We run mapping drones ourselves, survey quarries and farmland with them, and pay for their repairs.
We need an electric fixed-wing drone that takes off and lands vertically, because most of our sites have no strip.

1. It rises from and lands in a small clearing, and flies on its wing in between.
2. It carries up to 1.5 kg. The usual load is our mapping camera: 0.45 kg, 70 x 56 mm and 55 mm deep, with a 38 mm lens barrel and two M3 threads 40 mm apart. The camera must look straight down.
3. One charge gives at least an hour in the air with that camera.
4. It runs on 44.4 V nominal, to suit our chargers.
5. Take-off mass with full payload is 14 kg at most.
6. The span is 2.8 m at most. For the van it comes apart into pieces no longer than 1.1 m, and goes together again with hex keys only.
7. It stands unaided on ground that slopes up to 15° in any direction.
8. It survives a 1 m/s landing on one foot, and being picked up by its wing tips.
9. It works outdoors in full sun and in drizzle.
10. One control on the outside, well clear of every propeller, makes all the drives dead on the ground.
11. Batteries are changed in the field. Our crews also replace landing gear, servos, motors and propellers themselves, without soldering or cutting.
12. We take 100 aircraft a year.

The designer's answer:

**What the brief asks of the airframe**

I estimate 10.8 kg ready to fly with the camera. Adding the full 1.5 kg on top gives a cautious 12.3 kg, or about 120 N. The load cases are:
- full thrust, 47 N at each lift rotor and 48 N at the pusher
- about 500 N on one front foot or 250 N on the tail foot in a 1 m/s landing (estimates)
- 120 / 2 = 60 N at each wing tip when it is picked up

**Rising and cruising**

1. *Separate lift and cruise drives.* Tilting the lift motors forward would save a motor. But a 16 x 5.4 in rotor at 8,000 rpm advances only 0.137 m x 133 /s = 18 m/s, below the planned cruise of 19 m/s. Four fixed rotors lift, and a 15 x 10 in pusher (34 m/s by the same sum) drives.

2. *Two booms carry the rotors and the tail.* The rotors stand 774 mm apart across and 700 mm fore and aft. The front discs stop about 50 mm ahead of the wing, and the rear discs end 95 mm ahead of the tail's panels. An inverted V ties the boom ends together with two moving surfaces. Two fins with a tailplane between them would need three, with a rudder on each fin.

3. *Lift motors.* Four times 47 N is 188 N, 1.56 times the heaviest weight. At 47 N a rotor needs about 1.1 N m, the motor's peak. Hover at 120 N needs 1.1 x 30 / 47 = 0.70 N m against 0.6 rated, so hover must stay short.

4. *Batteries in the nose.* Two 22.2 V, 15 Ah packs in series give 44.4 V and 666 Wh. Their 2.96 kg balances the pusher and the tail.

**A wing that fits the van**

5. *Joints outboard of the booms, 458 mm from the centre.* The centre wing is 916 mm wide. An outer panel with its joiner is 791 + 150 = 941 mm long. A joint at the pod's side would make the panel alone over 1.1 m.

6. *Spars of 7075 tube.* A 20 x 2 mm joiner slides 149 mm into the 22 x 0.9 mm centre spar. A 14 x 0.9 mm outer spar and a 12 x 1 mm tip spar follow. The most stressed is the outer spar where it leaves its bush: 60 N x 0.63 m / 114 mm³ = 332 MPa, against about 500 MPa at yield. Two 4 mm pins set 150 mm apart stop the panel from twisting.

7. *Skins of 1 mm formed ASA*, which stands sunlight. Laminated skins would be lighter, but each needs laying up and curing, and an aircraft has 15 shells, so 1,500 a year. Thin ASA buckles easily, so in the wing plywood webs support it every 44 to 57 mm, half-lapped over the ribs.

8. *Booms of 25 x 1 mm 6061 tube.* Thrust 260 mm from the clamp gives 12.2 N m / 435 mm³ = 28 MPa and tilts the motor by about 0.25°. A 20 mm tube would be half as stiff, and too narrow for the controller that lies inside and cools through the wall.

**Standing level, landing hard**

9. *Three legs of 8 mm glass-fibre rod.* The front feet are 297 mm apart at y 5 mm. Two feet alone would leave the centre of gravity, near y 117, unsupported, so a third leg trails from the tail cone to y 347. The nearest tipping line is then 92 mm from the centre of gravity, which lies about 173 mm up: atan(92 / 173) = 28°.

10. *The rod is the part that may break.* At 500 N a front one sees 276 N x 107 mm / 50.3 mm³ = 587 MPa. A milled 7075 ferrule grips it over 48 mm, and an M4 screw from outside holds the ferrule in the ring frame.

11. *Short legs, parked pusher.* The pusher's hub is 128 mm up and its radius 190 mm, so it cannot turn on the ground. Taller legs would allow that, at the price of drag in every flight. Instead, an encoder lets the controller park the blades level.

**Steering**

12. *Four servos, 0.3 N m rated and 0.9 N m peak.* At 25 m/s the air presses with 383 Pa. Over an aileron of 378 x 47 mm, acting at mid-chord, that is 0.16 N m. Arm and horn are both 15 mm long, so the ratio stays 1:1 over the whole travel. A 2 mm steel wire is the hinge, and draws out from the root.

**Power and wiring**

13. *One board switches all five drives.* Full lift draws about 4 x 24 = 96 A, through 150 A plugs and a 125 A fuse. With the pusher's 30 A on top it is 126 A, so both at full power are allowed for seconds only. The arming switch on the pod's back, about 270 mm from the nearest disc, works the board's MOSFETs through two poles, each with its own lead and plug. Each drive's branch has a 40 A blade fuse on the board, as none draws over 30 A; behind the 125 A fuse alone, a shorted lead could burn.

14. *The long leads all run inside.* Booms connect themselves as they are pushed home, and wing panels as they slide on. Only two tail plugs are pulled by hand. Two hoses join the pitot probe to the airspeed sensor.

15. *A backup for autopilot and servos.* Without it, one dead feed could drop the aircraft. Two cells on the avionics deck hold 7.4 V x 0.8 Ah = 5.9 Wh and take over in flight. With four fifths of that used at about 17 W (an estimate), they last 5.9 x 0.8 / 17 = 0.28 h, or 17 minutes, in which the aircraft covers 19 km. The MOSFETs' gates are fed from the board's terminals, so the drives run on. Changeover and running time are to be tested.

**Making, at 100 a year**

- Nose tub, battery and payload hatches, and skins: ASA sheet, formed and routed.
- Centre body, tail cone, frames, boom sockets, tips and control surfaces: sintered PA12. They have undercuts and inner ribs, and 100 a year would hardly use a mould.
- Ribs, webs, deck and tray: 3 mm birch plywood (6 mm for the outer panels' root and hinge ribs), laser-cut and varnished, most of it located by tabs and laps.
- Spars and booms: sawn tube, drilled in jigs where they have holes; the rear booms are also slotted.
- Motor mounts, clamp caps and ferrules: milled. Hub parts, spinner, collars and spar bushes: turned. Firewall, payload plate and horns: laser-cut sheet.
- Pushrods and hinge wires: bent stainless wire. Power board: FR4, etched, fitted with its parts and varnished.
- Bought: motors, propellers, controllers, servos, batteries, avionics, camera, rods, connectors and fasteners.

**Assembly**

1. Build deck, keel plates, fuses and camera as a chassis, lift it into the centre body and bond the spars through both.
2. Bond on the ring frame and tail cone, then fit the cruise drive.
3. Thread on the ribs, lap the webs over them, add the boom sockets, lay the leads and close the centre skins.
4. Bond on the nose, fit the legs, then the power board from below, and close the payload and avionics hatches.
5. Fit the booms with controllers and motors, then the tail.
6. Slide on the outer panels, then fit the batteries, their hatch and the propellers.

**Service**

- To pack: take out two wing screws and two tail screws. At each boom, slacken two saddle screws and one cone-point screw.
- Batteries: two hatch screws, two straps, two plugs.
- A servo lies under a four-screw cover and has its own plug. A lift motor comes off with its clamp, and its phases unplug; at the front, the boom must first come off the wing, so that its root plug and controller can be freed and slid forward until the phase plugs show.

**Check against the brief**

The model below still lacks the changes named in 2, in 11 and under the weak spots, which hold up its release.

1. Vertical take-off: met on thrust, 1.56 times the weight. How long the motors bear 0.70 N m against 0.6 rated must be worked out and tested; if that is too short, they must be larger.
2. Payload and the camera's fit: met. The camera hangs on four rubber mounts over a 40 mm port. Looking straight down: missed by about 5° in cruise, as 19 m/s takes a lift coefficient near 0.9, or about 7°, and the wing is set at 2°. The payload plate must be tilted to suit.
3. One hour: to be tested. I estimate 85 minutes at about 340 W, which takes 482 of the 666 Wh and leaves the rest for hover and reserve.
4. 44.4 V: met.
5. 14 kg: met, 12.3 kg by estimate.
6. Span 2.5 m, longest piece 941 mm, hex keys only: met.
7. 15° slope: met, 28° with the estimated centre of gravity.
8. Landing on one foot: not shown. At 500 N a front rod gives about 8 mm, or 2 J of the 12.3 / 2 = 6 J, so the force may be higher. It must be recalculated and set against the rod's strength, the rod made longer or thicker if need be, and then drop-tested. Lifting by the tips: met in the spars; the tip shells are to be tested.
9. Sun: ASA and paint stand the light; the heat of packs and power board in the pod is still to be calculated and measured. Drizzle: to be tested. There is a gasket and a sill, but the belly inlets and servo slots are open, and need baffles if water reaches the electronics.
10. One control: met. On the ground, either open pole cuts the drives. In flight the autopilot bridges one open pole, so a failed contact cannot stop them. After tipping over it may still believe itself in flight, and with a bridge over both poles the rotors would stay live. So when both stay open for 0.15 s, as they do once the button is out, the board cuts all five drives whatever the autopilot says.
11. Field repairs: met for batteries, legs, servos, lift motors and propellers. For the pusher's motor they are not met, since its plugs have no fixed place yet: they need one ahead of the firewall, with slack to part them by hand, and then a trial change. Only 34 mm lie between the cruise controller and the encoder, and a pair of plugs takes 20 mm of them, so a way for the slack has to be worked out, perhaps above the controller. The tail leg must come out to reach the cruise controller's screws.
12. 100 a year: the processes suit it; not costed.

Weak spots, still open:
- If the arming button's latch lets go in flight, both poles open and the drives stop. The autopilot cannot overrule the switch, so the button needs a second catch that a hand can still release.
- In hover, the loss of one lift motor brings the aircraft down, as it does most craft with four lift rotors. The manual must keep everyone well clear while it rises, hovers and lands. The buyer has yet to say whether that is enough, or a second motor is wanted at each place.
- If the pusher stops more than about 38° off level, a landing that springs the legs by 10 mm can cost a blade. Folding blades or taller legs would prevent it; one must be chosen.
- At full payload the stall is near 17 m/s, so cruise must be flown a little faster than 19 m/s; the speed is to be fixed from a measured stall.

design.py (build123d, millimetres) builds the pieces and their assembly, and ends with product, the parts list, where each made piece names the folder of its shop programs. Part 1 of 4:

FILE: design.py
"""Twin-boom electric VTOL aircraft. x runs along the span to its left, y aft, z up from the feet."""

import functools
import math
from bisect import bisect
from collections import namedtuple
from itertools import accumulate

from build123d import *


SKIN = 1.0  # wall of wing and tail
WALL = 1.5  # wall of the pod
SEAM = 0.14  # the pod's shells stop this far short of the planes that part them
BOND = 0.19  # glue line under a formed skin, and between an upper and a lower one
BUTT = 0.15  # glue line at the end of a skin
SLIP = 0.2  # play of a tube or pin in a bonded or drilled hole
PRINT_PLAY = 0.3  # of one that slides into a sintered hole
LEAD_IN = 0.5
FAR = 1000
PLY = 3  # birch plywood of ribs, webs and decks
M3_CLEAR, M4_CLEAR = 3.4, 4.5
INSERT_D, INSERT_LENGTH, LONG_INSERT, M4_INSERT_D = 4, 4, 6, 5
TAPPING_D, TAPPING_PILOT, TAPPING_CLEAR = 2.2, 1.7, 2.5

# Pod: its frame has its origin in the ring seam, and droops with the hatch line
POD = Pos(0, -10, 170) * Rot(6, 0, 0)
NOSE_DOME = 62
POD_ROWS = [  # y, half width, belly, widest line, back, fullness below, lean of the section
    (-274, 52, -40, 0, 31, 2.5, 0),
    (-195, 60, -51, 0, 38, 2.5, 0),
    (-155, 72, -61, 0, 43, 2.5, 0),
    (-110, 83, -68, 0, 47, 2.5, 0),
    (-55, 93, -74, 0, 47, 2.5, 0),
    (5, 98, -79, 0, 44, 2.5, 0),
    (65, 99, -86, -8, 39, 2.6, 0),
    (135, 97, -92, -19, 30, 2.7, 0),
    (205, 90, -95, -30, 15, 2.8, 0),
    (265, 76, -99, -52, -3, 2.6, 2),  # the tail's shape
    (315, 58, -107, -68, -23, 2.3, 4),
    (356, 36, -116, -80, -44, 2, 6),
]
POD_BACK_FULL, POD_DRAFT = 2.25, 2.5
BAND = 3.0  # depth under the pod's surface to which the frames' bands reach
BELLY_RIM, PAYLOAD_FRONT = -32, 20  # the payload hatch is all below the rim and behind the legs
TAIL_SPLIT = 212  # joint between centre body and tail cone
BELLY_COVER = [(-75, -14), (-79, -72), (-69, -141), (69, -141), (79, -72), (75, -14)]
COVER_CORNER, COVER_GAP = 10, 0.4
COVER_SCREWS = [(x, y) for y in (-135, -20) for x in (30, -30)]
PAYLOAD_SCREWS = [(x, y) for y in (206, PAYLOAD_FRONT + 7) for x in (30, -30)]
SHOULDER_SCREW = (69, 20)  # x and y of the screws behind the ring seam
RING_TONGUE, TONGUE_RIB = (14, 41), (4, 34, 18)  # width and reach of the tongues that they hold; width, reach and z of their ribs
HATCH_SCREW = (-19, -5.5)  # y and z on the pod's side
HATCH_PAD_X = 91.5  # the flat on which the hatch's lug is clamped
RANGE_WINDOW = (-24, -87, 14, 24)  # x, y, width, length
AIR_INLETS = [(x, -87, 6, 40) for x in (10, 24)]
CAMERA_PORT = (0, 68, 40, 40)
TOP_HATCH = (0, 112, 112, 120)  # x, y, width, length over the avionics; its outline
TOP_SCREWS = [(x, y) for y in (63, 161) for x in (48, -48)]
TOP_LEDGE, GASKET_INSET, GASKET_WIDTH, GASKET_THICK, GASKET_SQUEEZE = 4, 0.7, 3, 1.5, 0.5
SILL, SILL_END = (-6, 3), -36  # z of the strip that keeps the rain out of the battery hatch's seam, and y of its ends
SWITCH = Pos(0, 30, 216.5)
ANTENNA, ANTENNA_HEIGHT = Pos(0, 298, 186), 188
PITOT_FOOT, PITOT_KNEE, PITOT_TIP = (92, 19, 177), (113, -3, 207), (113, -45, 207)
PITOT_D, PITOT_BEND, PITOT_BORE, PROBE_OUT = 10, 18, 6.4, 16
HOSE_D, HOSE_OFFSET, PROBE_IN = 3, 1.55, 17
LEG = Pos(148.5, 5, 4) * Rot(0, -33.5, 0)  # from the middle of the foot, up the leg
LEG_D, LEG_LENGTH, LEG_KNEE, LEG_SCREW_OFFSET = 8, 155, 123, 24
LEG_ARM, LEG_HEEL, FERRULE_NOSE = (14, 8.5), 10, (9.5, 16)  # the arm's width and thickness; the nose's least diameter and its length
FERRULE_D, FERRULE_BORE, FERRULE_SEAT, LEG_BOSS, FLANGE_NUT = 12, 8.1, 12.1, 6.5, (10, 4.6)
# A third leg trails from the tail cone, behind the centre of gravity and ahead of the pusher, so that the aircraft stands level
TAIL_LEG, TAIL_LEG_LENGTH, TAIL_LEG_FREE = Pos(0, 347, LEG_D / 2) * Rot(53, 0, 0), 181, 139
TAIL_SOCKET = [(-13, 0), (15, 0), (15, 26), (-6, 26), (-13, 9)]  # its socket's outline, across and up the leg from the mouth
TAIL_SOCKET_WIDTH, TAIL_SOCKET_CORNER, PINCH_AT, PINCH_SLIT, PINCH_GRIP = 16, 4, (-8.5, 4.5), (1, 14), 11  # a screw under the rod draws the slit mouth shut
TAIL_BLOCK_Y, TAIL_BLOCK_Z, CONE_RIB_X, CONE_RIB_END_Z = (197, 234, 244), 119, (19, 24), 108  # the block round the socket, and its two ribs to the firewall
STRAKE_ROWS = [(50, 205, 100, 9), (118, 248, 48, 4.5)]
STRAKE = Pos(0, 0, 222) * Rot(-14, 0, 0) * Rot(0, 6, 0)

# Inside the pod
BATTERY, BATTERY_Y, TRAY_Z = (106, 180, 35), -63, 110
RING_WINDOW, LEG_BLOCK = (110, 88), ((42, FAR), (-7, 16), (0, 138.5))
STRAP_YS, STRAP_WIDTH, STRAP_THICK = (-120, -55), 20, 1.2
FRONT_WEB_Y, FRONT_WEB, TONGUE_Z = -158, 4, 140
PLUG, PLUG_X, PLUG_Z, PLUG_POLE = (13, 27, 28), 76, 153, 7  # 150 A connector with 7 mm contacts
FUSE, HALL_SENSOR, FUSE_Y = (18, 62, 18), (18, 34, 16), 63  # the one in the plus lead, the other in the minus lead
FEED_FUSE, FEED_FUSE_AT, CLIP_EYE = (10, 24, 14), (57, 129), 5  # y and z of the converters' fuse, beside the main fuse's live stud
CONDUIT, CONDUIT_Y = (10, 1), 134  # diameter and wall of the tube that carries the link between the packs
ARCH_Y, ARCH, ARCH_DEPTH, LONGERON = 58, 3, 13, 6
KEEL_X, KEEL_LOW, KEEL_TENON, DECK_Z = 58.5, 118, (205, 150), 165
KEEL_SHOE_Y, KEEL_SHOE_Z, KEEL_CHEEK = (194, 232), 136, 2  # two shoes on the tail cone lap the keel plates' ends, on which the tail leg pulls
KEEL_WINDOWS, KEEL_WINDOW_Z, KEEL_WINDOW_HEIGHT = ((103, 128), (141, 185)), 142, 26
DECK_SPAN, DECK_TABS, TAB, DECK_SLOT = (31, 195), (50, 152), 24, (92, 52, 18)  # the slot's y, length and width
BUFFERS, BUFFER = [(x, y) for y in (38, 96) for x in (47, -47)], 10
CAMERA_Y, CAMERA_SCREW_X, PAYLOAD_PLATE = 67, 20, 2
BOARD_SIZE, BOARD_THICK, BOARD_Y, STANDOFF = (110, 88), 2.0, 151, 12
BOARD = Pos(0, BOARD_Y, DECK_Z - STANDOFF) * Rot(0, 180, 0)  # its parts hang toward the payload hatch
BOARD_HOLES = [(x, y) for y in (-38, 38) for x in (50, -50)]
TERMINALS, TERMINAL_HOLE = [(-31, -28), (31, -28)], 6.4  # plus and minus
LUG_THICK, LUG_BARREL, LUG_LENGTH = 1.5, 10, 22
OUTLETS = [(side * 51, y, -90 * side) for y in (2, 21) for side in (-1, 1)] + [(0, BOARD_SIZE[1] / 2, 0)]  # x, y and turn of each socket's face
HEADER_Y, HEADER_XS = -39, dict(feed=-24, switch_1=-15.5, switch_2=-9.3, servos=0.5, autopilot=16, sensor=30)
BRANCH_FUSE, BRANCH_FUSES = (20, 7, 17), [(side * 30.5, y) for y in (2, 21) for side in (-1, 1)] + [(0, 30)]  # each lies inboard of the socket that it guards
XT60, XT60_NOSE, XT60_SHROUD, XT60_POLE, XT60_HOLE = (15.5, 9, 8.2), 7, 16, 3.6, 2.7  # Amass XT60
SIGNAL, SIGNAL_DEPTH, SIGNAL_PLUG = (10, 12, 6), 5, 8  # latching connector with three poles
AUTOPILOT, AUTOPILOT_Y, PAD_THICK = (48, 60, 16), 135, 3
RADIO, AIRSPEED = (30, 40, 12), (22, 28, 12)
RADIO_AT, AIRSPEED_AT, RANGE_FINDER_AT = (-27, 53), (28, 50), (-24, -89)
BACKUP, BACKUP_AT = (28, 34, 20), (42, 154)  # beside the autopilot, ahead of the rear spar
GNSS, GNSS_D = Pos(0, -218, 136), 44  # in the nose, ahead of every lead that carries the drives' current
NOSE_LEAD, NOSE_LEAD_Y = (-5, 104), -180  # x and z of its lead under the tray, and where that leaves the shelf
CRUISE_ESC, CRUISE_ESC_SCREWS = Pos(0, 280, 102), [(0, y) for y in (29, -29)]

# Wing: NACA four-digit sections, set at 2 degrees
Foil = namedtuple("Foil", "x nose chord thick rise camber sag", defaults=(0, 0.02, 0))  # the sag fades out toward the trailing edge
WING = Pos(0, 0, 186.5) * Rot(-2, 0, 0)
ROOT_X, NODE_X, JOINT_X = 122, 322, 458
INNER = (Foil(ROOT_X, 8, 275, 36.5), Foil(JOINT_X, 12, 245, 29.5))
ROOT_ROWS = [
    Foil(30, -2, 292, 58, sag=6),
    Foil(62, -2, 290, 57, sag=6.7),
    Foil(88, -1, 286, 54, sag=7.5),
    Foil(96, 1, 283, 46, sag=4),
    Foil(103, 4, 279.5, 40.3, sag=1.5),
    Foil(112, 7, 276.2, 37.2, sag=0.2),
    INNER[0],
]
PANEL = WING * Pos(JOINT_X + 0.5, 0, 0) * Rot(0, -0.75, 0)
TIP_ROWS = [(650.2, 42, 162, 18.5, 0), (700, 49, 151, 17, 1), (740, 66, 127, 14, 4), (768, 93, 93, 10.5, 10), (784, 123, 55, 7, 17), (791, 150, 20, 4, 21)]
SPIGOT = 10  # by which a sintered piece reaches into the skins
SPAR_D, SPAR_WALL, SPAR_AT, SPAR_SLEEVE = 22, 0.9, (88, 6), 18
REAR_SPAR_D, REAR_SPAR_AT, REAR_SPAR_REACH = 10, (178, 4.5), 360
JOINER_D, JOINER_WALL, JOINER_IN, JOINER_OUT, JOINER_LEAD_IN, LOCK_X = 20, 2, 150, 156, 1, 440
# Joiner, outer spar and tip spar are bonded one in another. A bush with a slanted bore gives the outer spar most of the dihedral, and a cross pin sets both
BUSH_SEAT, BUSH_LENGTH, BUSH_PLAY, SPAR_PIN = 17.5, 100, 0.1, (3, JOINER_D)
OUTER_SPAR_D, OUTER_SPAR_WALL, OUTER_SPAR_SPAN, SPAR_TILT = 14, 0.9, (JOINER_OUT - BUSH_LENGTH, 440), 0.63
SPAR_LAP_X = JOINER_OUT - BUSH_LENGTH / 2
OUTER_SPAR = PANEL.inverse() * WING * Pos(JOINT_X + SPAR_LAP_X, *SPAR_AT) * Rot(0, -SPAR_TILT, 0) * Pos(-SPAR_LAP_X, 0, 0)
TIP_SPAR_D, TIP_SPAR_SPAN = 12, (380, 700)
TUBE_WALL = 1
ALIGN_PINS, ALIGN_D, ALIGN_LENGTH = [(52, 3), (202, 3.5)], 4, 20
CONNECTOR, CONNECTOR_AT = (10, 20, 8), (123, 5)
WIRE_WAYS = [(64, 3.7, 18, 17), (122.5, 5.7, 23, 17)]  # y, z, width, height in the centre wing's ribs
INNER_RIBS = (190, 251)
PANEL_RIBS = dict(root=0, joiner=75, box=150, hinge=263, middle=410, end=530)
THICK_RIBS = ("root", "hinge")  # they are of double thickness
TAIL_RIBS = (160, 280)
# Webs along the span keep the skins from buckling, and their half laps set the ribs' stations; y of each
CENTRE_WEBS = dict(front=48, main=105, middle=150, rear=196)
PANEL_WEBS = dict(front=62, main=106, middle=150, rear=194)
NOSE_STRIP = 9  # depth of the strip on which an upper and a lower skin meet

# Surfaces with a flap; hinges, servos and linkage
Surface = namedtuple("Surface", "root tip hinge_y hinge_z flap_from flap_to servo_x web_y ears")
OUTER = Surface(Foil(0, 12, 245, 29.5), Foil(650, 42, 162, 18.5), 172, 2.4, 270.5, 649, 292, 157, (PANEL_RIBS["middle"], PANEL_RIBS["end"]))
FIN = Surface(Foil(40, 0, 135, 15, 0, 0), Foil(400, 0, 135, 15, 0, 0), 92, 0, 41, 399, 70, 81, TAIL_RIBS)
HINGE_GAP, HINGE_D, HINGE_FIT, HINGE_BEND = 4.5, 2, 2.05, 3
FLAP_BEARING, WIRE_BEYOND, END_PLAY, EAR, EAR_BUSH, KNUCKLE = 10, 6.5, 0.3, 3.8, 4, 6
BEARING_END = FLAP_BEARING + WIRE_BEYOND + 0.5
HINGE_TUBE, HINGE_SEAT, WIRE_ROOT, WIRE_LEG, HOOK_X = (3, 0.45), 3.1, 1.2, 9, -11
ARM, LINK, ROD_D, ROD_EYE, ROD_BEND, ROD_OFFSET = 15, 40, 2, 2.05, 3, 4.6
SERVO_LUGS, SERVO_OUTLET_Y, SERVO_LEAD_Y = [(22, -25), (22, 10)], 6, -20  # where its own lead leaves the servo, and the wing's lead the frame
SERVO_SOCKET, SERVO_PLUG, SERVO_PLUG_DEPTH, SERVO_PLUG_AT = (9, 8, 5.5), 5, 4, (-5.5, -5.6)  # the pair lies beside the arm, under the cover
SERVO_WINDOW = (18.5, -7.5, 63, 46)  # x, y, length, width, from the servo's arm
SERVO_COVER_SCREWS = [(x, y) for x in (-9, 46) for y in (-26, 11)]
HORN_THICK, KEEPER_GRIP = 2, 0.08
AILERON_RANGE, RUDDERVATOR_RANGE = [-28, 22], [-20, 28]

# Booms
BOOM_X, BOOM_Z, BOOM_D = 387, 188, 25
BOOM = Pos(BOOM_X, 0, BOOM_Z)
FRONT_BOOM, REAR_BOOM = (-210, 50), (142, 780)
SLEEVE_D, SLEEVE_END = 33, 297
FLARE = [(1.5, 14, 14), (6, 17, 15), (12, 22, 15.6), (21, 28, 15.6), (36, 29, 14.6), (62, 20, 12)]  # y, half width and half height of the blend into the wing
# A boom makes its connector as it is pushed home. Its saddle stays on the wing: the inboard screws seat it, and the outboard ones draw it shut
Saddle = namedtuple("Saddle", "span screws cover room")  # all along y
SADDLES = (Saddle((17, 74), (26, 46), (44, 74), (61, 73)), Saddle((105, 196), (150, 186), (105, 141), (109, 131)))
SADDLE_HALF, SADDLE_SCREW_X, SADDLE_SEAT, SADDLE_TOP, SADDLE_PLAY, SADDLE_PAD = 22, 17.5, 178, 182, 0.3, 7
BOOM_LOCK, BOOM_LOCK_Y, LOCK_CONE, LOCK_BOSS = (4, 6), 14, 1.8, (9, 170)  # a cone-point screw in the saddle clocks and locks the boom; y from the tube's end
ROOT_HOLDER, ROOT_FLANGE, ROOT_SCREW, ROOT_SCREW_Y, ROOT_HOLE = 20, (24.6, 2), (3, 6), 11, 3.1
BOOM_PLUG, BOOM_PLUG_DEPTH, BOOM_PLUG_X, BOOM_PLUG_RECESS = (16, 14, 10), 7, -2, 0.6  # two poles of 40 A and five of 3 A
BOOM_POLE_D, BOOM_POLE_X = 3, 4  # the pins of the two large poles; the small ones aren't drawn
BOOM_SOCKET, SOCKET_LIP, SOCKET_FLOAT, GUIDE_X, GUIDE_OUT = 6, 1.5, 0.3, 7.2, 12  # the socket floats between two lips, and a pin leads the plug onto it
NODE_WALL, NODE_CHEEK, POWER_YS, SIGNAL_YS = 4, 26, (70, 116), (65, 125)  # the leads' lanes in the wing
HOLDER_LENGTH, BULKHEAD, OFF_AXIS = 44, 4, 4
COLLAR_D, COLLAR_LENGTH = 30, 46
FRONT_MOTOR_Y, REAR_MOTOR_Y = -243, 457
FRONT_SEAT, REAR_SEAT = -5, 16  # the motors' bases, above the boom's axis
CLAMP_WIDTH, CLAMP_LENGTH, CLAMP_HEIGHT, CLAMP_GAP, CLAMP_CHAMFER, CLAMP_LUG = 36, 30, 14.5, 0.5, 6, 5
CLAMP_HOLES = [(x, y) for x in (15.2, -15.2) for y in (9, -9)]
FRONT_CLAMP_Y = FRONT_BOOM[0] - FRONT_MOTOR_Y + CLAMP_LENGTH / 2
FRONT_PLATE, FRONT_WEDGE_Y, REAR_PLATE, REAR_MOUNT_FRONT = 4, 19, 3, -31
SHAFT_HOLE, LEAD_HOLE, LEAD_HOLE_Y, COUNTERBORE = 11, 10.2, -23, 6.5
DOWEL, DOWEL_SEAT, DOWEL_HOLE, REAR_DOWEL_Y = (3, 6), 2.98, 3.1, 10.5  # it clocks a mount on its boom
LEAD_SLEEVE = (10, 1, 6)  # diameter, wall, length
ESC_YS, ESC_LENGTH, ESC_SCREW_YS = (-100, 402), 62, (-20, 20)
PHASE_SLOT = 22  # under a rear mount: it shows the controller's end, and the phases come out of it to be plugged
BULLET, BULLET_YS, BULLET_TURN, BULLET_STAGGER = (5, 20), (-150, 482), 34, 22  # the phases' plugs: the outer two lie further from the controller
PHASE_LOOP_Y = 550  # the far end of the rear motors' service loop

# Tail: the frame of the right panel, x up its slope
TAIL_SLOPE, TAIL_RISE, TAIL_Y = 33.6, 3, 755
TAIL = Pos(-BOOM_X, TAIL_Y, BOOM_Z + TAIL_RISE) * Rot(0, -TAIL_SLOPE, 0)
APEX_Z, APEX_BEND = 429, 60
FOOT_Y, FOOT_D, FOOT_LENGTH = 728, 32, 166
FOOT_SCREW_Y, FOOT_SCREW_LENGTH, FOOT_SLIT = 742, 35, (1, 34)
TAIL_SPAR_D, TAIL_SPAR_Y, TAIL_SPAR_SPAN, TAIL_ROOM = 8, 16, (24, 408), 124

# Drives; the motors' insides
Motor = namedtuple("Motor", "d height stator stack bolt circle shaft bearing")
LIFT = Motor(57, 27, 50, 12, 3, 25, 6, (15, 5))
CRUISE = Motor(49, 53, 41, 30, 4, 30, 8, (19, 6))
MOTOR_BASE, SHAFT_END = 4, 0.3
PILOT, HUB_CIRCLE, PROP_SCREW_X = 4, 27, 6
SEAT_FLANGE, SEAT_D, SEAT_HEIGHT = (36, 3), 20, 9.5
PROP_HUB, PROP_THICK, CAP_HEIGHT, CAP_GRIP = 22, 9, 7.5, 4.2
BLADE = [(0.04, 14, 7), (0.11, 20, 5.6), (0.2, 34, 4.2), (0.35, 42, 3.4), (0.52, 40, 2.8), (0.72, 32, 2.1), (0.87, 22, 1.6), (0.965, 13, 1.2), (1, 5, 0.9)]  # share of the radius, chord, thickness
LIFT_PROP, PUSHER = (406, 137, 1), (381, 254, 0.84)  # diameter, pitch, share of the blade's chord
ROTOR_TURNS, PUSHER_TURN = (97, 92.5, 95, 99), -3
FIREWALL = Pos(0, 352, 128) * Rot(-90, 0, 0)  # z points aft
FIREWALL_D, FIREWALL_THICK, FIREWALL_CIRCLE, FIREWALL_VENTS = 71, 3, 62, (21, LEAD_HOLE)
ENCODER, ENCODER_MAGNET = (14, 20, 4), (6, 2.5)  # the controller parks the pusher level, clear of the ground, and reports that to the autopilot
DRIVER, PUSHER_HUB, SPINNER = (24, 6), (26, 12), (28, 30)
DRIVE_PIN, DRIVE_PIN_XS = (3, 5), (9, -9)  # they hold the blades at the encoder's angle


# ---------------------------------------------------------------- places


def other(place):
    """The same place on the other side of the aircraft."""
    p, x, z = place.position, place.x_axis.direction, place.z_axis.direction
    return Plane((-p.X, p.Y, p.Z), x_dir=(x.X, -x.Y, -x.Z), z_dir=(-z.X, z.Y, z.Z)).location


def both(*places):
    return [*places, *map(other, places)]


def ring(d, count=4, start=45):
    return [(d / 2 * math.cos(a), d / 2 * math.sin(a)) for a in (math.radians(start + 360 * k / count) for k in range(count))]


def facing(point, way):
    return Plane(point, z_dir=way).location


def on_surface(solid, start, way):
    """Where a ray from outside meets the solid; z points out of it."""
    point, normal = min(((p, n) for face in solid.faces() for p, n in face.find_intersection_points(Axis(start, way))), key=lambda hit: (hit[0] - Vector(start)).length)
    return facing(point, normal if normal.dot(Vector(way)) < 0 else -normal)


ALONG_X, ALONG_Y, DOWN = Rot(0, 90, 0), Rot(-90, 0, 0), Rot(0, 180, 0)


def block(x=(-FAR, FAR), y=(-FAR, FAR), z=(-FAR, FAR)):
    return Solid.make_box(x[1] - x[0], y[1] - y[0], z[1] - z[0], Plane((x[0], y[0], z[0])))


def drum(d, z0, z1):
    return Solid.make_cylinder(d / 2, z1 - z0, Plane.XY.offset(z0))


def peg(d, z0, z1):
    """Adds a round boss along z at the current locations."""
    add(drum(d, z0, z1))


def bore(d, z0, z1):
    """Cuts a hole along z at the current locations."""
    add(drum(d, z0, z1), mode=Mode.SUBTRACT)


def mouth(d, z, way):
    """Cuts the lead-in of a hole whose mouth lies at z and looks along way."""
    add(Solid.make_cone(d / 2 - 0.1, d / 2 + 2 * LEAD_IN, 2 * LEAD_IN + 0.1, Plane((0, 0, z - way * (LEAD_IN + 0.1)), z_dir=(0, 0, way))), mode=Mode.SUBTRACT)


def insert_seat(length=INSERT_LENGTH, beyond=4):
    bore(INSERT_D, -length, 1)
    bore(M3_CLEAR, -length - beyond, 0)


def window(x, y, width, length, corner=None, z=(-FAR, FAR)):
    """An upright prism with round corners; a slot or a hole if no corner is given."""
    with BuildSketch(Plane.XY.offset(z[0])) as outline:
        with Locations((x, y)):
            if corner:
                RectangleRounded(width, length, corner)
            elif width == length:
                Circle(width / 2)
            else:
                SlotOverall(max(width, length), min(width, length), rotation=90 * (length > width))
    return Solid.extrude(outline.face().moved(Pos(0, 0, z[0])), (0, 0, z[1] - z[0]))


# ---------------------------------------------------------------- lofted forms


def even(rows, count):
    """Rows at even steps, on curves that pass through the given ones and never overshoot them."""
    steps = [math.hypot(b[0] - a[0], max(abs(v - u) for u, v in zip(a[1:], b[1:]))) for a, b in zip(rows, rows[1:])]
    rates = [[(v - u) / h for u, v in zip(a, b)] for a, b, h in zip(rows, rows[1:], steps)]
    slopes = [rates[0], *([2 * p * q / (p + q) if p * q > 0 else 0 for p, q in zip(a, b)] for a, b in zip(rates, rates[1:])), rates[-1]]
    out = []
    for i in range(count):
        s, k = i * sum(steps) / (count - 1), 0
        while k < len(steps) - 1 and s > steps[k]:
            s, k = s - steps[k], k + 1
        t, h = s / steps[k], steps[k]
        out.append([(1 + 2 * t) * (1 - t) ** 2 * a + t * (1 - t) ** 2 * h * p + t * t * (3 - 2 * t) * b + t * t * (t - 1) * h * q for a, b, p, q in zip(rows[k], rows[k + 1], slopes[k], slopes[k + 1])])
    return out


def pod_arch(row, way):
    """Thirteen points over the back (way 1) or under the belly (-1) of a section, each with its tangent."""
    y, half, low, mid, high, full, lean = row
    rise, power = (high - mid, min(full, POD_BACK_FULL)) if way > 0 else (low - mid, full)
    draft = math.tan(math.radians(POD_DRAFT)) * abs(rise) * min(2 * (full - 2), 1)
    up = Vector(0, math.sin(math.radians(lean)), math.cos(math.radians(lean)))
    turns = [k * math.pi / 400 for k in range(401)]
    ups = [abs(math.sin(t)) ** (2 / power) if 0 < k < 400 else 0 for k, t in enumerate(turns)]
    fine = [Vector((half - draft * r) * math.copysign(abs(math.cos(t)) ** (2 / power), math.cos(t)), y, mid) + up * (rise * r) for t, r in zip(turns, ups)]
    run = [0, *accumulate((b - a).length for a, b in zip(fine, fine[1:]))]
    spots = [(bisect(run, s := run[-1] * k / 12) - 1, s) for k in range(1, 12)]
    inner = [(fine[i] + (fine[i + 1] - fine[i]) * ((s - run[i]) / (run[i + 1] - run[i])), fine[i + 1] - fine[i]) for i, s in spots]
    return [(fine[0], up * rise + Vector(-draft, 0, 0)), *inner, (fine[-1], -up * rise + Vector(-draft, 0, 0))]


@functools.cache
def pod_arches():
    y, half, low, mid, high, full, lean = POD_ROWS[0]
    dome = [(y + NOSE_DOME * (1 - math.sqrt(1 - f * f)), half * f, low * f, mid, high * f, full, lean) for f in (0.06, 0.2, 0.35, 0.5, 0.65, 0.8, 0.9)]
    return [{way: pod_arch(row, way) for way in (1, -1)} for row in even(dome + POD_ROWS[1:], 40)]


@functools.cache
def pod(depth=0):
    """The pod in its own frame, or what lies that deep under its surface."""
    arches, wires = pod_arches(), []
    for k, arch in enumerate(arches):
        edges = []
        for way in (1, -1):
            points = []
            for i, (point, tangent) in enumerate(arch[way]):
                if i in (0, 12):
                    tangent = arch[1][i][1].normalized() * way - arch[-1][i][1].normalized() * way
                along = Vector(0, 1, 0) if k in (0, len(arches) - 1) else arches[k + 1][way][i][0] - arches[k - 1][way][i][0]
                if k == len(arches) - 1:
                    along = (arch[1][0][0] - arch[1][12][0]).cross(arch[1][6][0] - arch[-1][6][0])
                    along *= math.copysign(1, along.Y)
                inward = Vector(0, 1, 0) if k == 0 else tangent.cross(along).normalized() * way
                points.append(point + inward * depth)
            step = sum((b - a).length for a, b in zip(points, points[1:])) / 12
            edges.append(Edge.make_spline(points, [arch[way][i][1].normalized() * step for i in (0, 12)], parameters=list(range(13)), scale=False))
        wires.append(Wire(edges))
    return Solid.make_loft(wires)


def pod_layer(outer, inner, region):
    """What lies between two depths under the pod's surface, within a region."""
    return (pod(outer) & region) - pod(inner)


def foil_at(ends, x):
    a, b = ends[:2]
    return Foil(*(u + (v - u) * (x - a.x) / (b.x - a.x) for u, v in zip(a, b)))


def foil_point(row, way, u, out):
    """A point of the upper (way 1) or lower (-1) side at the share u * u of the chord, lying "out" outside the skin's inner face."""
    chord = row.chord - SKIN

    def inner(u):
        s = u * u
        half = 5 * (row.thick - 2 * SKIN) * (0.2969 * u - 0.126 * s - 0.3516 * s**2 + 0.2843 * s**3 - 0.1036 * s**4)
        camber = row.camber * chord * (1 - ((s - 0.4) / (0.4 if s < 0.4 else 0.6)) ** 2)
        sag = row.sag * (1 - (max(s - 0.3, 0) / 0.7) ** 1.8)
        return Vector(row.x, row.nose + SKIN + chord * s, row.rise + camber - sag + way * half)

    along = (inner(u + 1e-5) - inner(u)).normalized()
    return inner(u) + (Vector(0, -1, 0) if u == 0 else Vector(0, 0, way) if u == 1 else Vector(0, -along.Z, along.Y) * way) * out


def share(row, y):
    return math.sqrt((y - row.nose - SKIN) / (row.chord - SKIN))


def foil_side(row, way, out, u0=0, u1=1):
    return Edge.make_spline([foil_point(row, way, u0 + (u1 - u0) * k / 12 if k < 12 else u1, out) for k in range(13)], parameters=list(range(13)))


def foil(row, out=SKIN, y0=None, y1=None):
    """A section's outline: the skin's outer face, or any depth in it; cut square at y0 and y1 if they are given."""
    upper, lower = (foil_side(row, way, out, share(row, y0) if y0 else 0, share(row, y1) if y1 else 1) for way in (1, -1))
    return Wire([upper, lower, *(Edge.make_line(upper @ end, lower @ end) for end in (1, 0) if (upper @ end - lower @ end).length > 1e-6)])


def wing_piece(ends, x0, x1, out=SKIN, y0=None, y1=None):
    return Solid.make_loft([foil(foil_at(ends, x), out, y0, y1) for x in (x0, x1)], ruled=True)


def flowing(rows, count, out=SKIN, reach=None):
    """A wing part that swells or dwindles; reach is the share of the chord that a room in it takes."""
    sections = [Foil(*row) for row in even(rows, count)]
    return Solid.make_loft([foil(row, out, y1=reach and row.nose + reach * row.chord) for row in sections])


def spigot(ends, x0, x1, y1):
    return wing_piece(ends, x0, x1, -BOND, y1=y1)


# ---------------------------------------------------------------- pod


@functools.cache
def pod_screws():
    """The places of the screws that lie on the pod's surface, by what they hold."""
    below = lambda spots: [POD * on_surface(pod(), (x, y, -200), (0, 0, 1)) for x, y in spots]
    return dict(
        cover=below(COVER_SCREWS),
        payload=below(PAYLOAD_SCREWS),
        hatch=both(POD * on_surface(pod(), (200, *HATCH_SCREW), (-1, 0, 0))),
        top=[on_surface(POD * pod(), (x, y, 300), (0, 0, -1)) for x, y in TOP_SCREWS],
        shoulder=both(on_surface(POD * pod(), (*SHOULDER_SCREW, 300), (0, 0, -1))),
    )


UNDER_SHELL = Pos(0, 0, -WALL - BOND - 0.1)  # from a screw's head to its insert
IN_LUG = Pos(0, 0, -5.1)
KNEE = LEG * Pos(0, 0, LEG_KNEE)
LEG_SCREW = KNEE * Pos(-LEG_SCREW_OFFSET, 0, 0) * DOWN
LEG_NUT = KNEE * Pos(-LEG_SCREW_OFFSET, 0, LEG_ARM[1] + LEG_BOSS)
TAIL_MOUTH = TAIL_LEG * Pos(0, 0, TAIL_LEG_FREE)
TAIL_LEG_SCREW = TAIL_MOUTH * Pos(TAIL_SOCKET_WIDTH / 2, *PINCH_AT) * ALONG_X
TAIL_LEG_INSERT = TAIL_LEG_SCREW * Pos(0, 0, -TAIL_SOCKET_WIDTH) * DOWN
BATTERY_SOCKET = Pos(PLUG_X, -3, PLUG_Z)
PITOT_SOCKET = facing(PITOT_FOOT, Vector(PITOT_KNEE) - Vector(PITOT_FOOT))
PITOT = Plane(PITOT_TIP, x_dir=Vector(0, 1, 0).cross(PITOT_SOCKET.z_axis.direction), z_dir=(0, 1, 0)).location


def belly_cover_outline(grow=0):
    with BuildSketch() as outline:
        Polygon(*BELLY_COVER, align=None)
        fillet(outline.vertices(), COVER_CORNER)
        if grow:
            offset(amount=grow)
    return outline.face()


def belly_prism(grow=0):
    return Solid.extrude(belly_cover_outline(grow), (0, 0, -120))


def make_nose_tub():
    with BuildPart() as tub:
        add(pod_layer(0, WALL, block(y=(-FAR, -SEAM), z=(-FAR, -SEAM))))
        add(belly_prism(), mode=Mode.SUBTRACT)
        with Locations(*[POD.inverse() * p for p in pod_screws()["hatch"]]):
            bore(M3_CLEAR, -5, 5)
    return tub.part


def make_battery_hatch():
    with BuildPart() as hatch:
        add(pod_layer(0, WALL, block(y=(-FAR, -SEAM), z=(SEAM, FAR))))
    return hatch.part


def make_belly_cover():
    with BuildPart() as cover:
        add(pod_layer(0, WALL, belly_prism(-COVER_GAP)))
        add([window(*w) for w in (RANGE_WINDOW, *AIR_INLETS)], mode=Mode.SUBTRACT)
        with Locations(*[POD.inverse() * p for p in pod_screws()["cover"]]):
            bore(M3_CLEAR, -5, 5)
    return cover.part


def make_payload_hatch():
    with BuildPart() as hatch:
        add(pod_layer(0, WALL, block(y=(PAYLOAD_FRONT + SEAM, TAIL_SPLIT - SEAM), z=(-FAR, BELLY_RIM - SEAM))))
        add(window(*CAMERA_PORT), mode=Mode.SUBTRACT)
        with Locations(*[POD.inverse() * p for p in pod_screws()["payload"]]):
            bore(M3_CLEAR, -5, 5)
    return hatch.part


def make_front_frame():
    """Stiffens the nose and its rim, stops the batteries, takes the hatch's tongue and carries the satellite receiver"""
    screws = pod_screws()["cover"][:2]
    web = block(y=(FRONT_WEB_Y, FRONT_WEB_Y + FRONT_WEB))
    ledge = block((-40, 40), (FRONT_WEB_Y, FRONT_WEB_Y + 14), (0, TRAY_Z))
    lip = pod_layer(WALL + 0.6, BAND + 0.5, block(z=(0.5, SILL[1]))).faces().filter_by(GeomType.PLANE).sort_by(Axis.Z)[-1]
    _, shelf_y, shelf_z = GNSS.position
    with BuildPart() as frame:
        add(POD * (pod(WALL + BOND) & (block(y=(-178, -128), z=(-FAR, -2)) + block(y=(-FAR, SILL_END), z=(SILL[0], -0.5)))))
        add((POD * pod(BAND)).cut(web - POD * block(z=(-2, FAR)), ledge, *[p * drum(9, -8, 0) for p in screws]), mode=Mode.SUBTRACT)
        add(POD * (Solid.extrude(lip, (0, 0, -SILL[1] - 2.5)) & block(y=(-FAR, SILL_END - 1))))
        with BuildSketch(Plane.XY.offset(shelf_z)):
            with Locations((0, shelf_y)):
                Circle(GNSS_D / 2 - 4)
                Rectangle(20, FRONT_WEB_Y + 1 - shelf_y, align=(Align.CENTER, Align.MIN))
            with Locations((NOSE_LEAD[0], NOSE_LEAD_Y)):
                Circle(3, mode=Mode.SUBTRACT)
        extrude(amount=-2)
        with BuildSketch(Plane.YZ):
            Polygon((shelf_y, shelf_z - 1), (shelf_y, shelf_z - 4), (FRONT_WEB_Y + 1, shelf_z - 22), (FRONT_WEB_Y + 1, shelf_z - 1), align=None)
        extrude(amount=1, both=True)
        with Locations(Pos(NOSE_LEAD[0], FRONT_WEB_Y, NOSE_LEAD[1]) * ALONG_Y):
            bore(7, -1, 15)
        add([ALONG_Y * window(x, -126, 26, 18, 6, (FRONT_WEB_Y - 1, FRONT_WEB_Y + 5)) for x in (-25, 25)], mode=Mode.SUBTRACT)
        add(block((-10.5, 10.5), (FRONT_WEB_Y - 1, FRONT_WEB_Y + 5), (TONGUE_Z - 0.3, TONGUE_Z + 2.7)), mode=Mode.SUBTRACT)
        with Locations(*[p * UNDER_SHELL for p in screws]):
            insert_seat()
    return frame.part


def leg_arm(z0, z1, grow=0):
    """The outline of a ferrule's arm, from its heel to beyond its screw."""
    end = -LEG_SCREW_OFFSET - LEG_ARM[0] / 2
    return window((end + LEG_HEEL) / 2, 0, LEG_HEEL - end + 2 * grow, LEG_ARM[0] + 2 * grow, None, (z0, z1))


def make_ring_frame():
    """Joins nose and centre body, and holds the legs and the battery sockets"""
    screws = pod_screws()["cover"][2:] + pod_screws()["payload"][2:] + pod_screws()["shoulder"]
    tongue = POD * (pod(WALL + BOND) & block((SHOULDER_SCREW[0] - RING_TONGUE[0] / 2, SHOULDER_SCREW[0] + RING_TONGUE[0] / 2), (3, RING_TONGUE[1]), (0, FAR)))
    leg_block, seat = block(*LEG_BLOCK), KNEE * leg_arm(0, LEG_ARM[1], PRINT_PLAY)  # the block takes the leg's bending into the web
    hatch_pad = POD * block((HATCH_PAD_X, FAR), (-40, HATCH_SCREW[0] + 10), (HATCH_SCREW[1] - 7.5, 1))
    rib = POD * block((SHOULDER_SCREW[0] - TONGUE_RIB[0] / 2, SHOULDER_SCREW[0] + TONGUE_RIB[0] / 2), (0, TONGUE_RIB[1]), (TONGUE_RIB[2], FAR))
    solid = [
        POD * block(y=(-1, 1)),
        *[piece for left in (leg_block, hatch_pad, rib) for piece in (left, left.mirror(Plane.YZ))],
        block((-45, 45), (-12, 4), (0, TRAY_Z)),
        *[p * drum(9, -8, 0) for p in screws],
        *[p * block((-PLUG[0] / 2 - 2.5, PLUG[0] / 2 + 2.5), (-8, 4), (-PLUG[2] / 2 - 2.5, PLUG[2] / 2 + 2.5)) for p in both(BATTERY_SOCKET)],
    ]
    with BuildPart() as frame:
        add(POD * (pod(WALL + BOND) & (block(y=(-8, 4)) + block(y=(-26, 0), z=(-FAR, -0.5)) + block(y=(0, PAYLOAD_FRONT + 13), z=(-FAR, BELLY_RIM - 2)))))
        add(POD * (pod() & block(y=(SEAM, PAYLOAD_FRONT - SEAM), z=(-FAR, BELLY_RIM - SEAM))))  # the belly round the legs
        add(POD * (pod(WALL + 0.6) & block(y=(3, 12), z=(BELLY_RIM - 3, FAR))))  # leads into the centre body
        add([tongue, tongue.mirror(Plane.YZ)])  # they tie the top of the joint, which the nose's weight pulls open
        add((POD * pod(BAND)).cut(*solid), mode=Mode.SUBTRACT)
        add(ALONG_Y * window(0, -TRAY_Z - RING_WINDOW[1] / 2, *RING_WINDOW, 2, (-30, 20)), mode=Mode.SUBTRACT)
        add(ALONG_Y * window(NOSE_LEAD[0] - 2, -NOSE_LEAD[1], 12, 7, None, (-20, 10)), mode=Mode.SUBTRACT)  # the leads from the nose
        with Locations(*both(BATTERY_SOCKET)):
            Box(PLUG[0] + SLIP, 2 * PLUG[1], PLUG[2] + SLIP, mode=Mode.SUBTRACT)
        add([pad := KNEE * leg_arm(LEG_ARM[1], LEG_ARM[1] + LEG_BOSS), pad.mirror(Plane.YZ)])
        add([seat, seat.mirror(Plane.YZ)], mode=Mode.SUBTRACT)
        with Locations(*both(KNEE)):
            bore(FERRULE_SEAT, 0, LEG_LENGTH - LEG_KNEE + BOND)
            mouth(FERRULE_SEAT - LEAD_IN, LEG_ARM[1], -1)
        with Locations(*both(LEG_NUT)):
            bore(M4_CLEAR, -LEG_BOSS - 1, 0)
            bore(FLANGE_NUT[0] + 1, 0, 15)
        with Locations(*[p * UNDER_SHELL for p in screws]):
            insert_seat()
        with Locations(*pod_screws()["hatch"]):
            bore(M3_CLEAR, -7, 0)
    return frame.part


def make_hatch_tongue():
    """Hooks aft into the front frame"""
    with BuildPart() as tongue:
        add(POD * pod_layer(WALL + BOND, BAND, block((-22, 22), (FRONT_WEB_Y - 16, FRONT_WEB_Y + 12), (0, FAR))))
        add((POD * pod(WALL + 1)) & block((-10, 10), (FRONT_WEB_Y - 8, FRONT_WEB_Y - 4), (TONGUE_Z, FAR)))
        add(block((-10, 10), (FRONT_WEB_Y - 6, FRONT_WEB_Y + FRONT_WEB - 0.3), (TONGUE_Z, TONGUE_Z + 2.5)))
        chamfer(tongue.edges().filter_by(Axis.X).group_by(Axis.Z)[1].sort_by(Axis.Y)[-1], 1)
    return tongue.part


def make_left_hatch_lug():
    """Takes the screw that locks the battery hatch"""
    y = HATCH_SCREW[0]
    with BuildPart() as lug:
        add(POD * (pod(WALL + BOND) & block((86, FAR), (y - 9, y + 8), (1, 14))))
        add(POD * block((86, HATCH_PAD_X - SLIP), (y - 9, y + 8), (-11, 1.5)))
        with Locations(pod_screws()["hatch"][0] * IN_LUG):
            insert_seat()
    return lug.part


def make_right_hatch_lug():
    return mirror(make_left_hatch_lug(), Plane.YZ)


@functools.cache
def wing_roots(out=SKIN):
    """The two swelling wing roots, or the rooms in them."""
    root = WING * flowing(ROOT_ROWS, 10, out, None if out == SKIN else 0.92)
    if out < SKIN:
        root &= block((0, ROOT_X - WALL))
    return [root, root.mirror(Plane.YZ)]


def root_spigots(region):
    left = WING * (spigot(INNER, ROOT_X - 1, ROOT_X + SPIGOT, 250) - wing_piece(INNER, ROOT_X + 0.1, ROOT_X + 20, -1.5, y1=240)) & region
    return [left, left.mirror(Plane.YZ)]


def top_hatch_prism(grow=0, low=195):
    x, y, width, length = TOP_HATCH
    return window(x, y, width + 2 * grow, length + 2 * grow, 14 + grow, (low, 230))


GASKET_FLOOR = WALL + GASKET_THICK - GASKET_SQUEEZE


def gasket_band(grow=0):
    return top_hatch_prism(grow - GASKET_INSET) - top_hatch_prism(-GASKET_INSET - GASKET_WIDTH - grow, 190)


def make_hatch_gasket():
    """Foam tape in the groove under the avionics hatch, drawn at its free thickness"""
    with BuildPart() as gasket:
        add((POD * pod(GASKET_FLOOR - GASKET_THICK) & gasket_band()) - POD * pod(GASKET_FLOOR))
    return gasket.part


def wire_ways(x0, x1):
    return [WING * Plane.YZ.location * window(*way, 3, (x0, x1)) for way in WIRE_WAYS]

def make_centre_body():
    region = POD * block(y=(SEAM, TAIL_SPLIT - 0.05), z=(BELLY_RIM + SEAM, FAR))
    spars = [(WING * Pos(0, *SPAR_AT) * ALONG_X, SPAR_D), (WING * Pos(0, *REAR_SPAR_AT) * ALONG_X, REAR_SPAR_D)]
    screws = pod_screws()["top"]
    with BuildPart() as body:
        add(POD * pod() & region)
        add([root & region for root in wing_roots()])
        add(POD * pod(WALL), mode=Mode.SUBTRACT)
        add(wing_roots(-0.6), mode=Mode.SUBTRACT)
        add(root_spigots(region))
        # longerons along the open belly, with lips that locate the payload hatch
        add(POD * pod_layer(0.7, LONGERON, block(y=(13, TAIL_SPLIT - 1), z=(BELLY_RIM + 0.5, BELLY_RIM + 0.5 + LONGERON))))
        add(POD * pod_layer(WALL + BOND, BAND - 0.1, block(y=(PAYLOAD_FRONT + 18, TAIL_SPLIT - 17), z=(BELLY_RIM - 5, BELLY_RIM + 1))))
        # an arch ahead of the avionics hatch, and the tail cone's flange
        add(POD * pod_layer(0.7, ARCH_DEPTH, block(y=(ARCH_Y, ARCH_Y + ARCH), z=(BELLY_RIM + 2, FAR))))
        add(POD * pod_layer(0.7, ARCH_DEPTH, block(y=(TAIL_SPLIT - ARCH, TAIL_SPLIT - 0.05), z=(BELLY_RIM + 2, FAR))))
        # ledge and bosses under the avionics hatch
        ledge = (POD * pod(0.7) & top_hatch_prism(4)) - (POD * pod(TOP_LEDGE)).cut(*[p * drum(10, -7.5, 0) for p in screws])
        keel_eyes = [p * drum(SPAR_D + 7, KEEL_X - 0.3, ROOT_X) for p in both(spars[0][0])]
        add(ledge.cut(top_hatch_prism(-6, 190).cut(*[p * drum(12, -12, 5) for p in screws]), *keel_eyes))
        add(top_hatch_prism() - POD * pod(WALL + 0.05), mode=Mode.SUBTRACT)
        add(gasket_band(0.3) - POD * pod(GASKET_FLOOR), mode=Mode.SUBTRACT)
        with Locations(*[p * UNDER_SHELL for p in screws]):
            insert_seat()
        with Locations(*pod_screws()["shoulder"]):
            bore(M3_CLEAR, -WALL - 1, 2)
        with Locations(SWITCH):
            peg(17, -4, 0)
            peg(23, -5, -2.6)
            bore(12 + SLIP, -10, 1)
        add(PITOT_SOCKET * drum(PITOT_D + 4, -2, 40) & wing_roots(0.3)[0])
        with Locations(PITOT_SOCKET):
            bore(PITOT_D + SLIP, 0, 30)
            bore(PITOT_BORE, -5, 1)
        for place, d in spars:  # each spar lies in a sleeve, which a web ties to both skins
            shear_web = place * block(y=(-ARCH / 2, ARCH / 2), z=(ROOT_X - SPAR_SLEEVE, ROOT_X)) & wing_roots(0.3)[0]
            add([shear_web, shear_web.mirror(Plane.YZ)])
            with Locations(*both(place)):
                peg(d + 5, ROOT_X - SPAR_SLEEVE, ROOT_X + SPIGOT)
                bore(d + SLIP, ROOT_X - SPAR_SLEEVE - 1, ROOT_X + SPIGOT + 1)
                mouth(d + SLIP, ROOT_X + SPIGOT, 1)
        add([*wire_ways(ROOT_X - 6, ROOT_X + 2), *wire_ways(-ROOT_X - 2, -ROOT_X + 6)], mode=Mode.SUBTRACT)
    return body.part


def make_avionics_hatch():
    with BuildPart() as hatch:
        add((POD * pod() & top_hatch_prism(-COVER_GAP)) - POD * pod(WALL))
        with Locations(*pod_screws()["top"]):
            bore(M3_CLEAR, -5, 5)
    return hatch.part


def tail_leg_block():
    """Takes the tail leg's bending from its socket into two ribs, which pass the cruise controller and end on the firewall's ring"""
    (front, shoulder, rear), (inner, outer), end = TAIL_BLOCK_Y, CONE_RIB_X, FIREWALL.position.Y - 1
    side = [(TAIL_SOCKET_WIDTH / 2, front), (outer, shoulder), (outer, end), (inner, end), (inner, rear)]
    with BuildPart() as fork:
        with BuildSketch():
            Polygon(*side, *[(-x, y) for x, y in side[::-1]], align=None)
        extrude(amount=TAIL_BLOCK_Z)
        with BuildSketch(Plane.YZ):
            Polygon((CRUISE_ESC.position.Y, TAIL_BLOCK_Z), (end, CONE_RIB_END_Z), (end, TAIL_BLOCK_Z), align=None)
        extrude(amount=outer, both=True, mode=Mode.SUBTRACT)
    return fork.part


def tail_leg_socket():
    with BuildPart() as socket:
        with BuildSketch(Plane.YZ) as outline:
            Polygon(*TAIL_SOCKET, align=None)
            fillet(outline.vertices().group_by(Axis.X)[0], TAIL_SOCKET_CORNER)
        extrude(amount=TAIL_SOCKET_WIDTH / 2, both=True)
    return TAIL_MOUTH * socket.part


def keel_shoe_cheeks():
    inner, outer, front = (PLY + SLIP) / 2, (PLY + SLIP) / 2 + KEEL_CHEEK, KEEL_SHOE_Y[0]
    with BuildPart() as cheeks:
        with BuildSketch(Plane.XY.offset(KEEL_LOW)):
            Polygon((inner, TAIL_SPLIT), (inner, front + 4 * LEAD_IN), (inner + 2 * LEAD_IN, front), (outer, front), (outer, TAIL_SPLIT), align=None)
            mirror(about=Plane.YZ)
        extrude(amount=KEEL_SHOE_Z - KEEL_LOW)
    return cheeks.part & POD * block(y=(-FAR, TAIL_SPLIT + 1))


def make_tail_cone():
    region = POD * block(y=(TAIL_SPLIT + 0.05, FAR))
    screws = pod_screws()["payload"][:2]
    strake = STRAKE * Solid.make_loft([foil(Foil(*row, 0, 0)) for row in STRAKE_ROWS], ruled=True)
    fork, socket, depth = tail_leg_block(), tail_leg_socket(), TAIL_LEG_LENGTH - TAIL_LEG_FREE
    solid = [FIREWALL * drum(100, -5, 10), CRUISE_ESC * block((-20, 20), (-37, 37), (-20, 0)), fork]
    keels, cheeks = both(Pos(KEEL_X + PLY / 2, 0, 0)), keel_shoe_cheeks()
    solid += [p * block((-PLY / 2, PLY / 2), KEEL_SHOE_Y, (0, KEEL_SHOE_Z - 1)) for p in keels]  # a web ties each shoe to the belly
    with BuildPart() as cone:
        add(POD * pod() & region)
        add([root & region for root in wing_roots()])
        add([strake, strake.mirror(Plane.YZ)])
        add((POD * pod(WALL)).cut(*solid), mode=Mode.SUBTRACT)
        add(wing_roots(-0.6), mode=Mode.SUBTRACT)
        add(root_spigots(region))
        # front web with the keel plates' mortises, and the band that reaches under the payload hatch
        add(POD * (pod(0.7) & block(y=(TAIL_SPLIT + 0.05, TAIL_SPLIT + 1.8))))
        with Locations(*both(Pos(KEEL_X + PLY / 2, KEEL_TENON[0], KEEL_TENON[1]))):
            Box(PLY + SLIP, 20, TAB + SLIP, mode=Mode.SUBTRACT)
        with Locations(*keels):
            add(cheeks)
        band = POD * (pod(WALL + BOND) & block(y=(TAIL_SPLIT - 12, TAIL_SPLIT + 1), z=(-FAR, BELLY_RIM - 2)))
        add(band - (POD * pod(BAND)).cut(*[p * drum(9, -8, 0) for p in screws]))
        add(ALONG_Y * window(0, -150, 104, 88, 20, (190, 220)) - fork, mode=Mode.SUBTRACT)
        add([POD * pod(BAND - 0.5) & fork & block(y=(0, TAIL_SPLIT + 5)), socket])
        with Locations(TAIL_MOUTH):  # the screw draws the slit end shut on the rod, and so it is drawn
            add(block((-PINCH_SLIT[0] / 2, PINCH_SLIT[0] / 2), (-FAR, 0), (-1, PINCH_SLIT[1])), mode=Mode.SUBTRACT)
            bore(LEG_D, -1, PINCH_GRIP)
            bore(LEG_D + PRINT_PLAY, PINCH_GRIP, depth)
            mouth(LEG_D, 0, -1)
        with Locations(TAIL_LEG_INSERT):
            insert_seat(beyond=TAIL_SOCKET_WIDTH)
        with Locations(*[p * UNDER_SHELL for p in screws]):
            insert_seat()
        add((POD * pod(0.7) & ANTENNA * drum(44, -30, 5)) - POD * pod(BAND))  # a doubler under the antenna
        with Locations(ANTENNA):
            peg(17, -8, 0)
            bore(8 + SLIP, -10, 1)
        with Locations(CRUISE_ESC):  # the controller's fins lie open to the air
            add(window(0, 0, 22, 44, 3, (-20, 1)), mode=Mode.SUBTRACT)
            with Locations(*CRUISE_ESC_SCREWS):
                bore(M3_CLEAR, -20, 1)
                bore(COUNTERBORE, -20, -2.5)
        with Locations(FIREWALL):
            bore(53, -10, 5)
            add(drum(100, 0, 10), mode=Mode.SUBTRACT)
            with Locations(*ring(FIREWALL_CIRCLE)):
                insert_seat()
    return cone.part


def make_firewall():
    with BuildPart() as wall:
        with BuildSketch():
            Circle(FIREWALL_D / 2)
            Circle(6, mode=Mode.SUBTRACT)
            for spots, d in ((ring(CRUISE.circle), 4.5), (ring(FIREWALL_CIRCLE), M3_CLEAR), (ring(2 * FIREWALL_VENTS[0], start=0), FIREWALL_VENTS[1])):
                with Locations(*spots):
                    Circle(d / 2, mode=Mode.SUBTRACT)
        extrude(amount=FIREWALL_THICK)
    return wall.part


def make_cowl():
    with BuildPart() as cowl:
        with BuildSketch(Plane.XZ):
            with BuildLine():
                Polyline((26.5, 50), (25.5, 50), (25.5, 49))
                ThreePointArc((25.5, 49), (31.4, 26), (34, 3))
                Polyline((34, 3), (26, 3), (26, 0), (FIREWALL_D / 2, 0))
                ThreePointArc((FIREWALL_D / 2, 0), (32.8, 26), (26.5, 50))
            make_face()
        revolve(axis=Axis.Z)
        with Locations(*ring(FIREWALL_CIRCLE)):
            bore(M3_CLEAR, -1, 4)
            bore(COUNTERBORE, 3, 60)
        with PolarLocations(FIREWALL_CIRCLE / 2, 4, 45):
            add(block((-6, 6), (-COUNTERBORE / 2 - 0.2, COUNTERBORE / 2 + 0.2), (3, 46)), mode=Mode.SUBTRACT)  # the cooling air leaves here
    return cowl.part


def make_leg(length=LEG_LENGTH):
    """A pultruded glass-fibre rod, which springs in a hard landing, and breaks before its ferrule or the frame."""
    with BuildPart() as leg:
        with BuildSketch(Plane.XZ):
            with BuildLine():
                Polyline((LEG_D / 2, 0), (LEG_D / 2, length), (0, length), (0, -LEG_D / 2))
                RadiusArc((LEG_D / 2, 0), (0, -LEG_D / 2), LEG_D / 2)
            make_face()
        revolve(axis=Axis.Z)
        chamfer(leg.edges().sort_by(Axis.Z)[-1], LEAD_IN)
    return leg.part


def make_tail_leg():
    """The same rod, cut longer"""
    return make_leg(TAIL_LEG_LENGTH)


def make_leg_ferrule():
    """Grips the rod over six diameters. Its spigot, its heel and the screw in its arm share the leg's bending."""
    tip, nose = FERRULE_NOSE
    with BuildPart() as ferrule:
        add(leg_arm(0, LEG_ARM[1]))
        with BuildSketch(Plane.XZ):
            Polygon((0, -nose), (tip / 2, -nose), (FERRULE_D / 2, 0), (FERRULE_D / 2, LEG_LENGTH - LEG_KNEE), (0, LEG_LENGTH - LEG_KNEE), align=None)
        revolve(axis=Axis.Z)
        chamfer(ferrule.edges().sort_by(Axis.Z)[-1], LEAD_IN)
        bore(FERRULE_BORE, -nose, LEG_LENGTH)
        with Locations((-LEG_SCREW_OFFSET, 0)):
            bore(M4_CLEAR, 0, LEG_ARM[1])
    return ferrule.part


def make_pitot_mast():
    tip = Pos(*PITOT_TIP) * ALONG_Y
    with BuildPart() as mast:
        with BuildLine() as path:
            FilletPolyline(PITOT_FOOT, PITOT_KNEE, (tip * Pos(0, 0, 8)).position, radius=PITOT_BEND)
        with BuildSketch(Plane(PITOT_SOCKET)):
            Circle(PITOT_D / 2)
            Circle(PITOT_BORE / 2 - 0.1, mode=Mode.SUBTRACT)
        sweep(path=path.line)
        with Locations(tip):
            add(Solid.make_cone(PITOT_D / 2 - 0.6, PITOT_D / 2 + 1, 3))
            peg(PITOT_D + 2, 3, 15)
            bore(PITOT_BORE, 0, 19)
    return mast.part


def make_battery_tray():
    half, front, rear = BATTERY[0] / 2, FRONT_WEB_Y + FRONT_WEB, BATTERY_Y + BATTERY[1] / 2
    with BuildPart() as tray:
        with BuildSketch():
            side = [(38, front), (half, STRAP_YS[0] - 12), (half, -20), (44, -14), (44, rear)]
            Polygon(*side, *[(-x, y) for x, y in side[::-1]], align=None)
            with Locations(*[(x, y) for x in (-22, 22) for y in (-128, -35)], (22, -88)):
                Circle(13, mode=Mode.SUBTRACT)
        extrude(amount=PLY)
    return tray.part


def make_keel_plate():
    """Hangs the deck, the nose and the tail cone on the spars"""
    spars = [((WING * Pos(0, *at)).position, d) for at, d in ((SPAR_AT, SPAR_D), (REAR_SPAR_AT, REAR_SPAR_D))]
    on_web = lambda y, z: ((POD.position.Y + (y - (z - POD.position.Z) * math.sin(tilt)) / math.cos(tilt)), z)
    tilt, top = math.radians(POD.orientation.X), DECK_Z + 7
    with BuildPart() as plate:
        with BuildSketch(Plane.YZ):
            Polygon(on_web(1.1, top), on_web(1.1, 140), (16, 140), (30, KEEL_LOW), on_web(TAIL_SPLIT - 0.05, KEEL_LOW), on_web(TAIL_SPLIT - 0.05, top), align=None)
            with Locations(KEEL_TENON):
                Rectangle(12, TAB)
            for at, d in spars:
                with Locations((at.Y, at.Z)):
                    Circle(d / 2 + 3.2)
                with Locations((at.Y, (at.Z + top - 1) / 2)):
                    Rectangle(d + 6.4, at.Z - top + 1)
                with Locations((at.Y, at.Z)):
                    Circle((d + SLIP) / 2, mode=Mode.SUBTRACT)
            for y0, y1 in KEEL_WINDOWS:  # the board's leads and plugs reach the side channel here
                with Locations(((y0 + y1) / 2, KEEL_WINDOW_Z)):
                    RectangleRounded(y1 - y0, KEEL_WINDOW_HEIGHT, 6, mode=Mode.SUBTRACT)
            with Locations((CONDUIT_Y, PLUG_Z + PLUG_POLE)):
                Circle((CONDUIT[0] + SLIP) / 2, mode=Mode.SUBTRACT)
            with Locations(*[(y, DECK_Z + PLY / 2) for y in DECK_TABS]):
                Rectangle(TAB + SLIP, PLY + SLIP, mode=Mode.SUBTRACT)
        extrude(amount=PLY / 2, both=True)
    return plate.part


def make_avionics_deck():
    """Roofs the power board"""
    front, rear = DECK_SPAN
    with BuildPart() as deck:
        with BuildSketch():
            with Locations((0, (front + rear) / 2)):
                Rectangle(2 * (KEEL_X - 0.1), rear - front)
            with Locations(*[(0, y) for y in DECK_TABS]):
                Rectangle(2 * (KEEL_X + PLY), TAB)
            with Locations(*BUFFERS, *[(x, BOARD_Y + y) for x, y in BOARD_HOLES]):
                Circle(M3_CLEAR / 2, mode=Mode.SUBTRACT)
            with Locations((0, DECK_SLOT[0])):
                SlotOverall(*DECK_SLOT[1:], mode=Mode.SUBTRACT)  # leads from below
            with Locations((0, front)):
                RectangleRounded(26, 20, 4, mode=Mode.SUBTRACT)  # leads from the nose
        extrude(amount=PLY)
    return deck.part


def make_payload_plate():
    with BuildPart() as plate:
        with BuildSketch():
            with Locations((0, CAMERA_Y)):
                RectangleRounded(108, 72, 7)
                with Locations((0, 36), (0, -36)):
                    RectangleRounded(52, 40, 9, mode=Mode.SUBTRACT)  # the leads pass clear of it
            with Locations(*BUFFERS, (CAMERA_SCREW_X, CAMERA_Y), (-CAMERA_SCREW_X, CAMERA_Y)):
                Circle(M3_CLEAR / 2, mode=Mode.SUBTRACT)
        extrude(amount=PAYLOAD_PLATE)
    return plate.part


def make_damping_pad():
    """Keeps the rotors' shaking from the gyros"""
    with BuildPart() as pad:
        with BuildSketch():
            RectangleRounded(AUTOPILOT[0] - 4, AUTOPILOT[1] - 4, 4)
        extrude(amount=PAD_THICK)
    return pad.part


def outlet_pins(x, y, turn):
    return [tuple((Pos(x, y) * Rot(0, 0, turn) * Pos(side * XT60_POLE, 1 - XT60[1])).position)[:2] for side in (1, -1)]


def make_power_board():
    with BuildPart() as board:
        with BuildSketch():
            Rectangle(*BOARD_SIZE)
            for spots, d in ((BOARD_HOLES, 3.2), (TERMINALS, TERMINAL_HOLE), *[(outlet_pins(*outlet), XT60_HOLE) for outlet in OUTLETS]):
                with Locations(*spots):
                    Circle(d / 2, mode=Mode.SUBTRACT)
        extrude(amount=BOARD_THICK)
    return board.part


# ---------------------------------------------------------------- skins, ribs and flaps


def skin(ends, x0, x1, way):
    """The upper (way 1) or lower (-1) skin between two stations."""
    wires = []
    for x in (x0, x1):
        outer, inner = (foil_side(foil_at(ends, x), way, out) for out in (SKIN, 0))
        wires.append(Wire([outer, inner, Edge.make_line(outer @ 0, inner @ 0), Edge.make_line(outer @ 1, inner @ 1)]))
    return Solid.make_loft(wires, ruled=True) - block(z=(-BOND / 2, BOND / 2))


def servo_place(surface):
    return Pos(surface.servo_x, surface.hinge_y - LINK, surface.hinge_z)


def hinge_place(surface, x=None):
    return Pos(surface.servo_x if x is None else x, surface.hinge_y, surface.hinge_z)


def hinge_bearings(surface):
    """At each end of a flap; z runs from inside the flap out into the fixed bearing."""
    return [hinge_place(surface, surface.flap_from + FLAP_BEARING) * Rot(0, -90, 0), hinge_place(surface, surface.flap_to - FLAP_BEARING) * ALONG_X]
